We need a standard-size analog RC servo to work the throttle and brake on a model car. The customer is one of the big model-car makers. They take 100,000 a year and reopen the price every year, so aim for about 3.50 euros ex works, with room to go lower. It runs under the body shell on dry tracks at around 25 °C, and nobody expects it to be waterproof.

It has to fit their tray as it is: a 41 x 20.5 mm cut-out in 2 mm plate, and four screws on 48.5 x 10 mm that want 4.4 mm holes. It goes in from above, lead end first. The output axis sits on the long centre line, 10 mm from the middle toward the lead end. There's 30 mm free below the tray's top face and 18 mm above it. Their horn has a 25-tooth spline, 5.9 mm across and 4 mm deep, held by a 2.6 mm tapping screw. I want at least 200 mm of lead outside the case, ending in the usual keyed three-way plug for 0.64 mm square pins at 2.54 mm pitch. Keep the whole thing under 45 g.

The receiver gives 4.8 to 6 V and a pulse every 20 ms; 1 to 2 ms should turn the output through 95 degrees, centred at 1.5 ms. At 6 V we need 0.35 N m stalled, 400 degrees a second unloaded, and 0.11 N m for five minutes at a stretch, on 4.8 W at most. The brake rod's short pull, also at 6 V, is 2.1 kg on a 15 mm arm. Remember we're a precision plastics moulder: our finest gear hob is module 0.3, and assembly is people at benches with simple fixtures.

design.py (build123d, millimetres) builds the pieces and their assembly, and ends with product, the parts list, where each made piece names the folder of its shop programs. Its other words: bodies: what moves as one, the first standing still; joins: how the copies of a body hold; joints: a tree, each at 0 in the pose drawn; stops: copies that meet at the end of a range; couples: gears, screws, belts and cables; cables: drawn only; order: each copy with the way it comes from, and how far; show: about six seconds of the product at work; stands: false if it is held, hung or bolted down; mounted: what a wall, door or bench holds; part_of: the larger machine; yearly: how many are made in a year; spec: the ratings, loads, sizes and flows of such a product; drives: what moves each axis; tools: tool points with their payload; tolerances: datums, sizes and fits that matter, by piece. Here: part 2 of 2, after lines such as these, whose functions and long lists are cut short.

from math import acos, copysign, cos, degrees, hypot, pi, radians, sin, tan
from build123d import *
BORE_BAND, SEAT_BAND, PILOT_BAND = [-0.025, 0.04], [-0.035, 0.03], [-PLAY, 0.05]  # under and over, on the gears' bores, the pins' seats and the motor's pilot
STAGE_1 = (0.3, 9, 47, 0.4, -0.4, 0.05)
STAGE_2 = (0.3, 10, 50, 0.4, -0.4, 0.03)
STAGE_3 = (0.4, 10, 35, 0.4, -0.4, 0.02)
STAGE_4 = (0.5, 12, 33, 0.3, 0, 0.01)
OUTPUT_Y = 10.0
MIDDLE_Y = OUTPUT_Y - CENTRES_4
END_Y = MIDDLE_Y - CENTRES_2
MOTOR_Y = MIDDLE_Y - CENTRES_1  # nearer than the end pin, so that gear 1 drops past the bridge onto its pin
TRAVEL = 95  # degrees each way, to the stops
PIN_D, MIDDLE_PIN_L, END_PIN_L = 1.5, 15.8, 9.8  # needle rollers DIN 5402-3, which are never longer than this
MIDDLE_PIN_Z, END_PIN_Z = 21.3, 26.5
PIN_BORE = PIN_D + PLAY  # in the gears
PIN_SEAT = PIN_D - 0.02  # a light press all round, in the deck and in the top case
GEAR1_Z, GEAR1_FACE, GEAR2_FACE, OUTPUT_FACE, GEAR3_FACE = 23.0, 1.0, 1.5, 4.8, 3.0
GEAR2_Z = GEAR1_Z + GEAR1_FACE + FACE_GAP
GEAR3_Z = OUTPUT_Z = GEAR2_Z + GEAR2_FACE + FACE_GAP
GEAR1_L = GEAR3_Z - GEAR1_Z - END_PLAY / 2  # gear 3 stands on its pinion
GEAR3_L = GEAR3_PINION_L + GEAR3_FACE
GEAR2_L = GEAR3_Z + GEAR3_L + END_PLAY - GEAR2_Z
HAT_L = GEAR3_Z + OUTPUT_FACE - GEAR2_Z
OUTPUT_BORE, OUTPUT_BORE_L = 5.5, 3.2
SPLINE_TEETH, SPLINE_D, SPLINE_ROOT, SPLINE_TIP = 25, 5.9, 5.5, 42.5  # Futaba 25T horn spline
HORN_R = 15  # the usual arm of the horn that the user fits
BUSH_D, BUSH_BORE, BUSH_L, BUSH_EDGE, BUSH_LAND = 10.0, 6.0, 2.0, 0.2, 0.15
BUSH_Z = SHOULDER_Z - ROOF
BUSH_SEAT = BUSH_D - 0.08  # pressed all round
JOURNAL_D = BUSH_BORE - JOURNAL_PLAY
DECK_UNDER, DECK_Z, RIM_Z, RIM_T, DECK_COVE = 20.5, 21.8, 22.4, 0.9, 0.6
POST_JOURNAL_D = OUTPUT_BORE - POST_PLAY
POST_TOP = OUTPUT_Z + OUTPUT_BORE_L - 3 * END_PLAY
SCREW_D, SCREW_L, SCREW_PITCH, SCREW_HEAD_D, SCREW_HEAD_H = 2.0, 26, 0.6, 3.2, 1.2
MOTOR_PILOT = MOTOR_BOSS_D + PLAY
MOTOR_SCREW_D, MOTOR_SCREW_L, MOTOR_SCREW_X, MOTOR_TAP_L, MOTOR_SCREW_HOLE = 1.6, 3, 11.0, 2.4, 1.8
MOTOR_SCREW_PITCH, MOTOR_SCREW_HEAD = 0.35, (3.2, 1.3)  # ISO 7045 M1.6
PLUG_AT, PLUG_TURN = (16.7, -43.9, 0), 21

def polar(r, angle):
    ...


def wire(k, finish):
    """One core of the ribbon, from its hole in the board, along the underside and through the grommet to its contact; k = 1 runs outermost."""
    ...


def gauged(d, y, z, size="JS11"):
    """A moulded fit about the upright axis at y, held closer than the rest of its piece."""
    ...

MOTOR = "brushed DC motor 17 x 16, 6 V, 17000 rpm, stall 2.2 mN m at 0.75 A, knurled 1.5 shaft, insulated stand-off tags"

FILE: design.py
POTENTIOMETER = "rotary potentiometer 5k linear, 11 mm, 220 deg, shaft with two flats, long legs"
STALL_TORQUE = 0.35  # N m at 6 V: 2.2 mN m x 251 at 63% efficiency; 0.28 at 4.8 V
UP, DOWN = [0, 0, 1], [0, 0, -1]
CASE_SCREWS, CONTACTS = [f"Case screw-{k}" for k in (1, 2, 3, 4)], [f"Contact-{k}" for k in (1, 2, 3)]

product = {
    "name": "Standard analog RC servo with plastic gears",
    "yearly": 100000,
    "pieces": {
        "Top case": {"folder": "top_case", "material": "ABS", "finish": "black plastic"},
        "Middle case": {"folder": "middle_case", "material": "ABS", "finish": "#d4d5d3 plastic"},
        "Base": {"folder": "base", "material": "ABS", "finish": "black plastic"},
        "Label": {"folder": "label", "material": "PET", "finish": "black plastic"},
        "Output gear": {"folder": "output_gear", "material": "acetal (POM)", "finish": "white plastic"},
        "Third gear": {"folder": "third_gear", "material": "PA6-GF30", "finish": "white plastic"},  # at the stall its tooth roots carry 56 MPa, those of its acetal mates 40
        "Second gear": {"folder": "second_gear", "material": "acetal (POM)", "finish": "white plastic"},
        "First gear": {"folder": "first_gear", "material": "PA6", "finish": "white plastic"},
        "Pinion": {"folder": "pinion", "material": "brass C360", "finish": "brass"},
        "Bush": {"folder": "bush", "material": "sintered bronze", "finish": "bronze"},
        "Grommet": {"folder": "grommet", "material": "rubber NBR", "finish": "black rubber"},
        "Board": {"folder": "board", "material": "FR4", "finish": "green plastic"},
        "Middle pin": {"bought": f"hardened and ground pin, needle roller DIN 5402-3 B {PIN_D} x {MIDDLE_PIN_L}, length h13", "material": "bearing steel 100Cr6", "finish": "steel", "grams": 0.22},
        "End pin": {"bought": f"hardened and ground pin, needle roller DIN 5402-3 B {PIN_D} x {END_PIN_L}, length h13", "material": "bearing steel 100Cr6", "finish": "steel", "grams": 0.14},
        "Motor": {"bought": MOTOR, "material": "steel", "finish": "zinc steel", "grams": 11.5,
                  "threads": [{"male": False, "d": MOTOR_SCREW_D, "pitch": MOTOR_SCREW_PITCH, "from": [x, 0, 0], "to": [x, 0, -MOTOR_TAP_L]} for x in (-MOTOR_SCREW_X / 2, MOTOR_SCREW_X / 2)]},
        "Motor rotor": {"bought": MOTOR, "material": "steel", "finish": "steel", "grams": 4.5},
        "Motor screw": {"bought": f"pan head screw ISO 7045 M{MOTOR_SCREW_D} x {MOTOR_SCREW_L} with a nylon locking patch", "material": "steel", "finish": "zinc steel", "grams": 0.1,
                        "threads": [{"male": True, "d": MOTOR_SCREW_D, "pitch": MOTOR_SCREW_PITCH, "from": [0, 0, 0], "to": [0, 0, -MOTOR_SCREW_L]}]},
        "Potentiometer": {"bought": POTENTIOMETER, "material": "PBT-GF30", "finish": "black plastic", "grams": 1.2},
        "Potentiometer shaft": {"bought": POTENTIOMETER, "material": "acetal (POM)", "finish": "black plastic", "grams": 0.3},
        "Case screw": {"bought": "thread-forming screw for plastics 2 x 26, small pan head, cross recess PH0", "material": "steel", "finish": "zinc steel", "grams": 0.65,
                       "threads": [{"male": True, "d": SCREW_D, "pitch": -SCREW_PITCH, "from": [0, 0, 0], "to": [0, 0, -SCREW_L]}]},
        "Plug": {"bought": "servo plug housing, Futaba J, 3 way, 2.54 pitch, keyed", "material": "PA6", "finish": "black plastic", "grams": 0.25},
        "Contact": {"bought": "crimp socket contact for a 0.64 square pin, 3 A", "material": "phosphor bronze", "finish": "brass", "grams": 0.08},
    },
    "bodies": {
        "case": ["Middle case-1"],
        "output": ["Output gear-1", "Potentiometer shaft-1"],
        "third gear": ["Third gear-1"],
        "second gear": ["Second gear-1"],
        "first gear": ["First gear-1"],
        "rotor": ["Motor rotor-1", "Pinion-1"],
    },
    "joins": [
        ["Pinion-1", "Motor rotor-1", "press"],
        ["Bush-1", "Top case-1", "press"],
        *[[pin_name, case, "press"] for pin_name in ("Middle pin-1", "End pin-1") for case in ("Middle case-1", "Top case-1")],  # blind seats shut them in
        ["Potentiometer-1", "Middle case-1", "snap"],
        ["Potentiometer shaft-1", "Output gear-1", "press"],  # between crush ribs; the flats carry the torque
        ["Motor-1", "Board-1", "solder"],
        ["Potentiometer-1", "Board-1", "solder"],
        ["Label-1", "Top case-1", "glue"],  # self-adhesive
        *[[name, "Plug-1", "snap"] for name in CONTACTS],
    ],
    "joints": [  # teeth, pins and journals run in 0.1 ml of plastic-safe grease, which is no piece here
        {"name": "output", "type": "hinge", "on": "case", "moves": "output", "at": [0, OUTPUT_Y, BUSH_Z], "axis": UP, "range": [-TRAVEL, TRAVEL]},
        {"name": "third gear", "type": "hinge", "on": "case", "moves": "third gear", "at": [0, MIDDLE_Y, GEAR3_Z], "axis": UP},
        {"name": "second gear", "type": "hinge", "on": "case", "moves": "second gear", "at": [0, END_Y, GEAR2_Z + HAT_L], "axis": UP},
        {"name": "first gear", "type": "hinge", "on": "case", "moves": "first gear", "at": [0, MIDDLE_Y, GEAR1_Z], "axis": UP},
        {"name": "rotor", "type": "hinge", "on": "case", "moves": "rotor", "at": [0, MOTOR_Y, DECK_UNDER], "axis": UP},
    ],
    "stops": [{"joint": "output", "at": side * TRAVEL, "between": ["Output gear-1", "Top case-1"]} for side in (-1, 1)],
    "couples": [
        {"follows": "third gear", "drive": "output", "ratio": -STAGE_4[2] / STAGE_4[1], "between": ["Third gear-1", "Output gear-1"]},
        {"follows": "second gear", "drive": "third gear", "ratio": -STAGE_3[2] / STAGE_3[1], "between": ["Second gear-1", "Third gear-1"]},
        {"follows": "first gear", "drive": "second gear", "ratio": -STAGE_2[2] / STAGE_2[1], "between": ["First gear-1", "Second gear-1"]},
        {"follows": "rotor", "drive": "first gear", "ratio": -STAGE_1[2] / STAGE_1[1], "between": ["Pinion-1", "First gear-1"]},
    ],
    # The speed is without load, at 6 V. As in all analog servos the motor gets full-voltage pulses at 50 Hz and has no thermal cut-out:
    # it bears the rated torque (1.4 W of heat) for five minutes at a stretch, and the stall (4.5 W) for under a minute.
    "drives": [{"joint": "output", "by": ["Motor-1", "Motor rotor-1"], "rated": 0.11, "peak": STALL_TORQUE, "speed": 400, "brake": False}],
    # The payload is a rod's short pull across the horn at 6 V, close to the stall, and no weight
    "tools": [{"on": "Output gear-1", "at": [0, OUTPUT_Y + HORN_R, SPLINE_TIP], "payload_kg": 2.1}],
    "stands": False, "mounted": ["Top case-1"], "part_of": "radio-controlled model car",  # screwed down by its tabs, with the car's screws
    # Supply: one rail, 4.8 to 6 V from the receiver, 10 mA idle and 0.8 A stalled; red wire to J1.2, black return to J1.1 (26 AWG, contacts 3 A).
    # There is no fuse: the motor's 8 ohms limit the current, and the plug's key keeps the poles right.
    # Command: a pulse of 1 to 2 ms every 20 ms turns the output through 95 degrees, centred at 1.5 ms; white wire to J1.3 and on to the controller U1 (M51660L).
    # Motor: bridge Q1 to Q4 (4 A, on tracks for 2 A), its gates held off by R1 to R4; the tags are soldered in the board at M1.
    # Position sensor: the potentiometer, in series with R10 on U1's 2.5 V regulator; its legs are soldered in the board at RV1.
    # There is no brake and no stop button: without pulses U1 turns the bridge off.
    # The three wires are one ribbon, parted only at its ends, crimped in the contacts and soldered in the board
    "cables": [wire(-1, "black plastic"), wire(0, "#d8283c plastic"), wire(1, "white plastic")],
    "tolerances": {  # the fits that keep the gears in mesh
        "Middle case": {"features": [gauged(POST_JOURNAL_D, OUTPUT_Y, POST_TOP - 1, "js11"), gauged(MOTOR_PILOT, MOTOR_Y, DECK_Z - 0.5, PILOT_BAND),
                                     gauged(PIN_SEAT, MIDDLE_Y, MIDDLE_PIN_Z + 0.5, SEAT_BAND), gauged(PIN_SEAT, END_Y, END_PIN_Z + 0.5, SEAT_BAND)]},
        "Top case": {"features": [gauged(BUSH_SEAT, OUTPUT_Y, BUSH_Z + BUSH_L / 2),
                                  gauged(PIN_SEAT, MIDDLE_Y, MIDDLE_PIN_Z + MIDDLE_PIN_L - 0.5, SEAT_BAND),
                                  gauged(PIN_SEAT, END_Y, END_PIN_Z + END_PIN_L - 0.5, SEAT_BAND)]},
        "Output gear": {"features": [gauged(OUTPUT_BORE, 0, OUTPUT_BORE_L / 2), gauged(JOURNAL_D, 0, BUSH_Z + BUSH_L / 2 - OUTPUT_Z, "js11")]},
        "First gear": {"features": [gauged(PIN_BORE, 0, GEAR1_L - 1, BORE_BAND)]},
        "Second gear": {"features": [gauged(PIN_BORE, 0, GEAR2_L - 1, BORE_BAND)]},
        "Third gear": {"features": [gauged(PIN_BORE, 0, GEAR3_L - 1, BORE_BAND)]},
    },
    "order": [
        {"put": ["Middle case-1"]},
        {"put": ["Middle pin-1", "End pin-1"], "from": UP, "travel": 15},
        {"put": ["Potentiometer-1", "Potentiometer shaft-1"], "from": DOWN, "travel": 35},  # its shaft set to the middle of the track
        {"group": "motor", "steps": [{"put": ["Motor-1", "Motor rotor-1"]}, {"put": ["Pinion-1"], "from": UP, "travel": 8}]},
        {"put": ["@motor"], "from": DOWN, "travel": 30},
        {"put": ["Motor screw-1", "Motor screw-2"], "from": UP, "travel": 20},
        {"put": ["First gear-1"], "from": UP, "travel": 20},
        {"put": ["Second gear-1"], "from": UP, "travel": 15},
        {"put": ["Output gear-1"], "from": UP, "travel": 15},  # lug midway; the case is still open below, and its nest backs the potentiometer
        {"put": ["Third gear-1"], "from": UP, "travel": 20},
        {"group": "lid", "steps": [{"put": ["Top case-1"]}, {"put": ["Bush-1"], "from": DOWN, "travel": 20}]},
        {"put": ["@lid"], "from": UP, "travel": 25},  # the pins hold it while the servo is turned over
        {"put": ["Board-1"], "from": DOWN, "travel": 15},  # soldered only now, so that no joint is strained
        {"put": ["Grommet-1"], "from": DOWN, "travel": 12},  # it hangs on the lead, which was threaded through it and soldered to the board
        {"put": ["Base-1"], "from": DOWN, "travel": 10},
        {"put": CASE_SCREWS, "from": DOWN, "travel": 32},
        {"put": ["Label-1"], "from": UP, "travel": 10},
        {"group": "plug", "steps": [{"put": ["Plug-1"]}, {"put": CONTACTS, "from": [*polar(-1, PLUG_TURN), 0], "travel": 16}]},
        {"put": ["@plug"], "from": UP, "travel": 45},
    ],
    "show": [
        {"move": {"output": -45}, "seconds": 0.8},  # full throttle
        {"move": {"output": 45}, "seconds": 1.2},  # full brake
        {"move": {"output": -90}, "seconds": 1.4},
        {"move": {"output": 90}, "seconds": 1.7},
        {"move": {"output": 0}, "seconds": 0.9},
    ],
    "spec": {
        "grams": 40,
        "volts": 6,
        "watts": 4.8,
        "loads": [{"joint": "output", "newton_metres": STALL_TORQUE},
                  {"on": "Output gear-1", "newtons": round(STALL_TORQUE * 1000 / HORN_R), "way": [1, 0, 0], "at": [0, OUTPUT_Y, SPLINE_TIP - 2]}],
    },
}
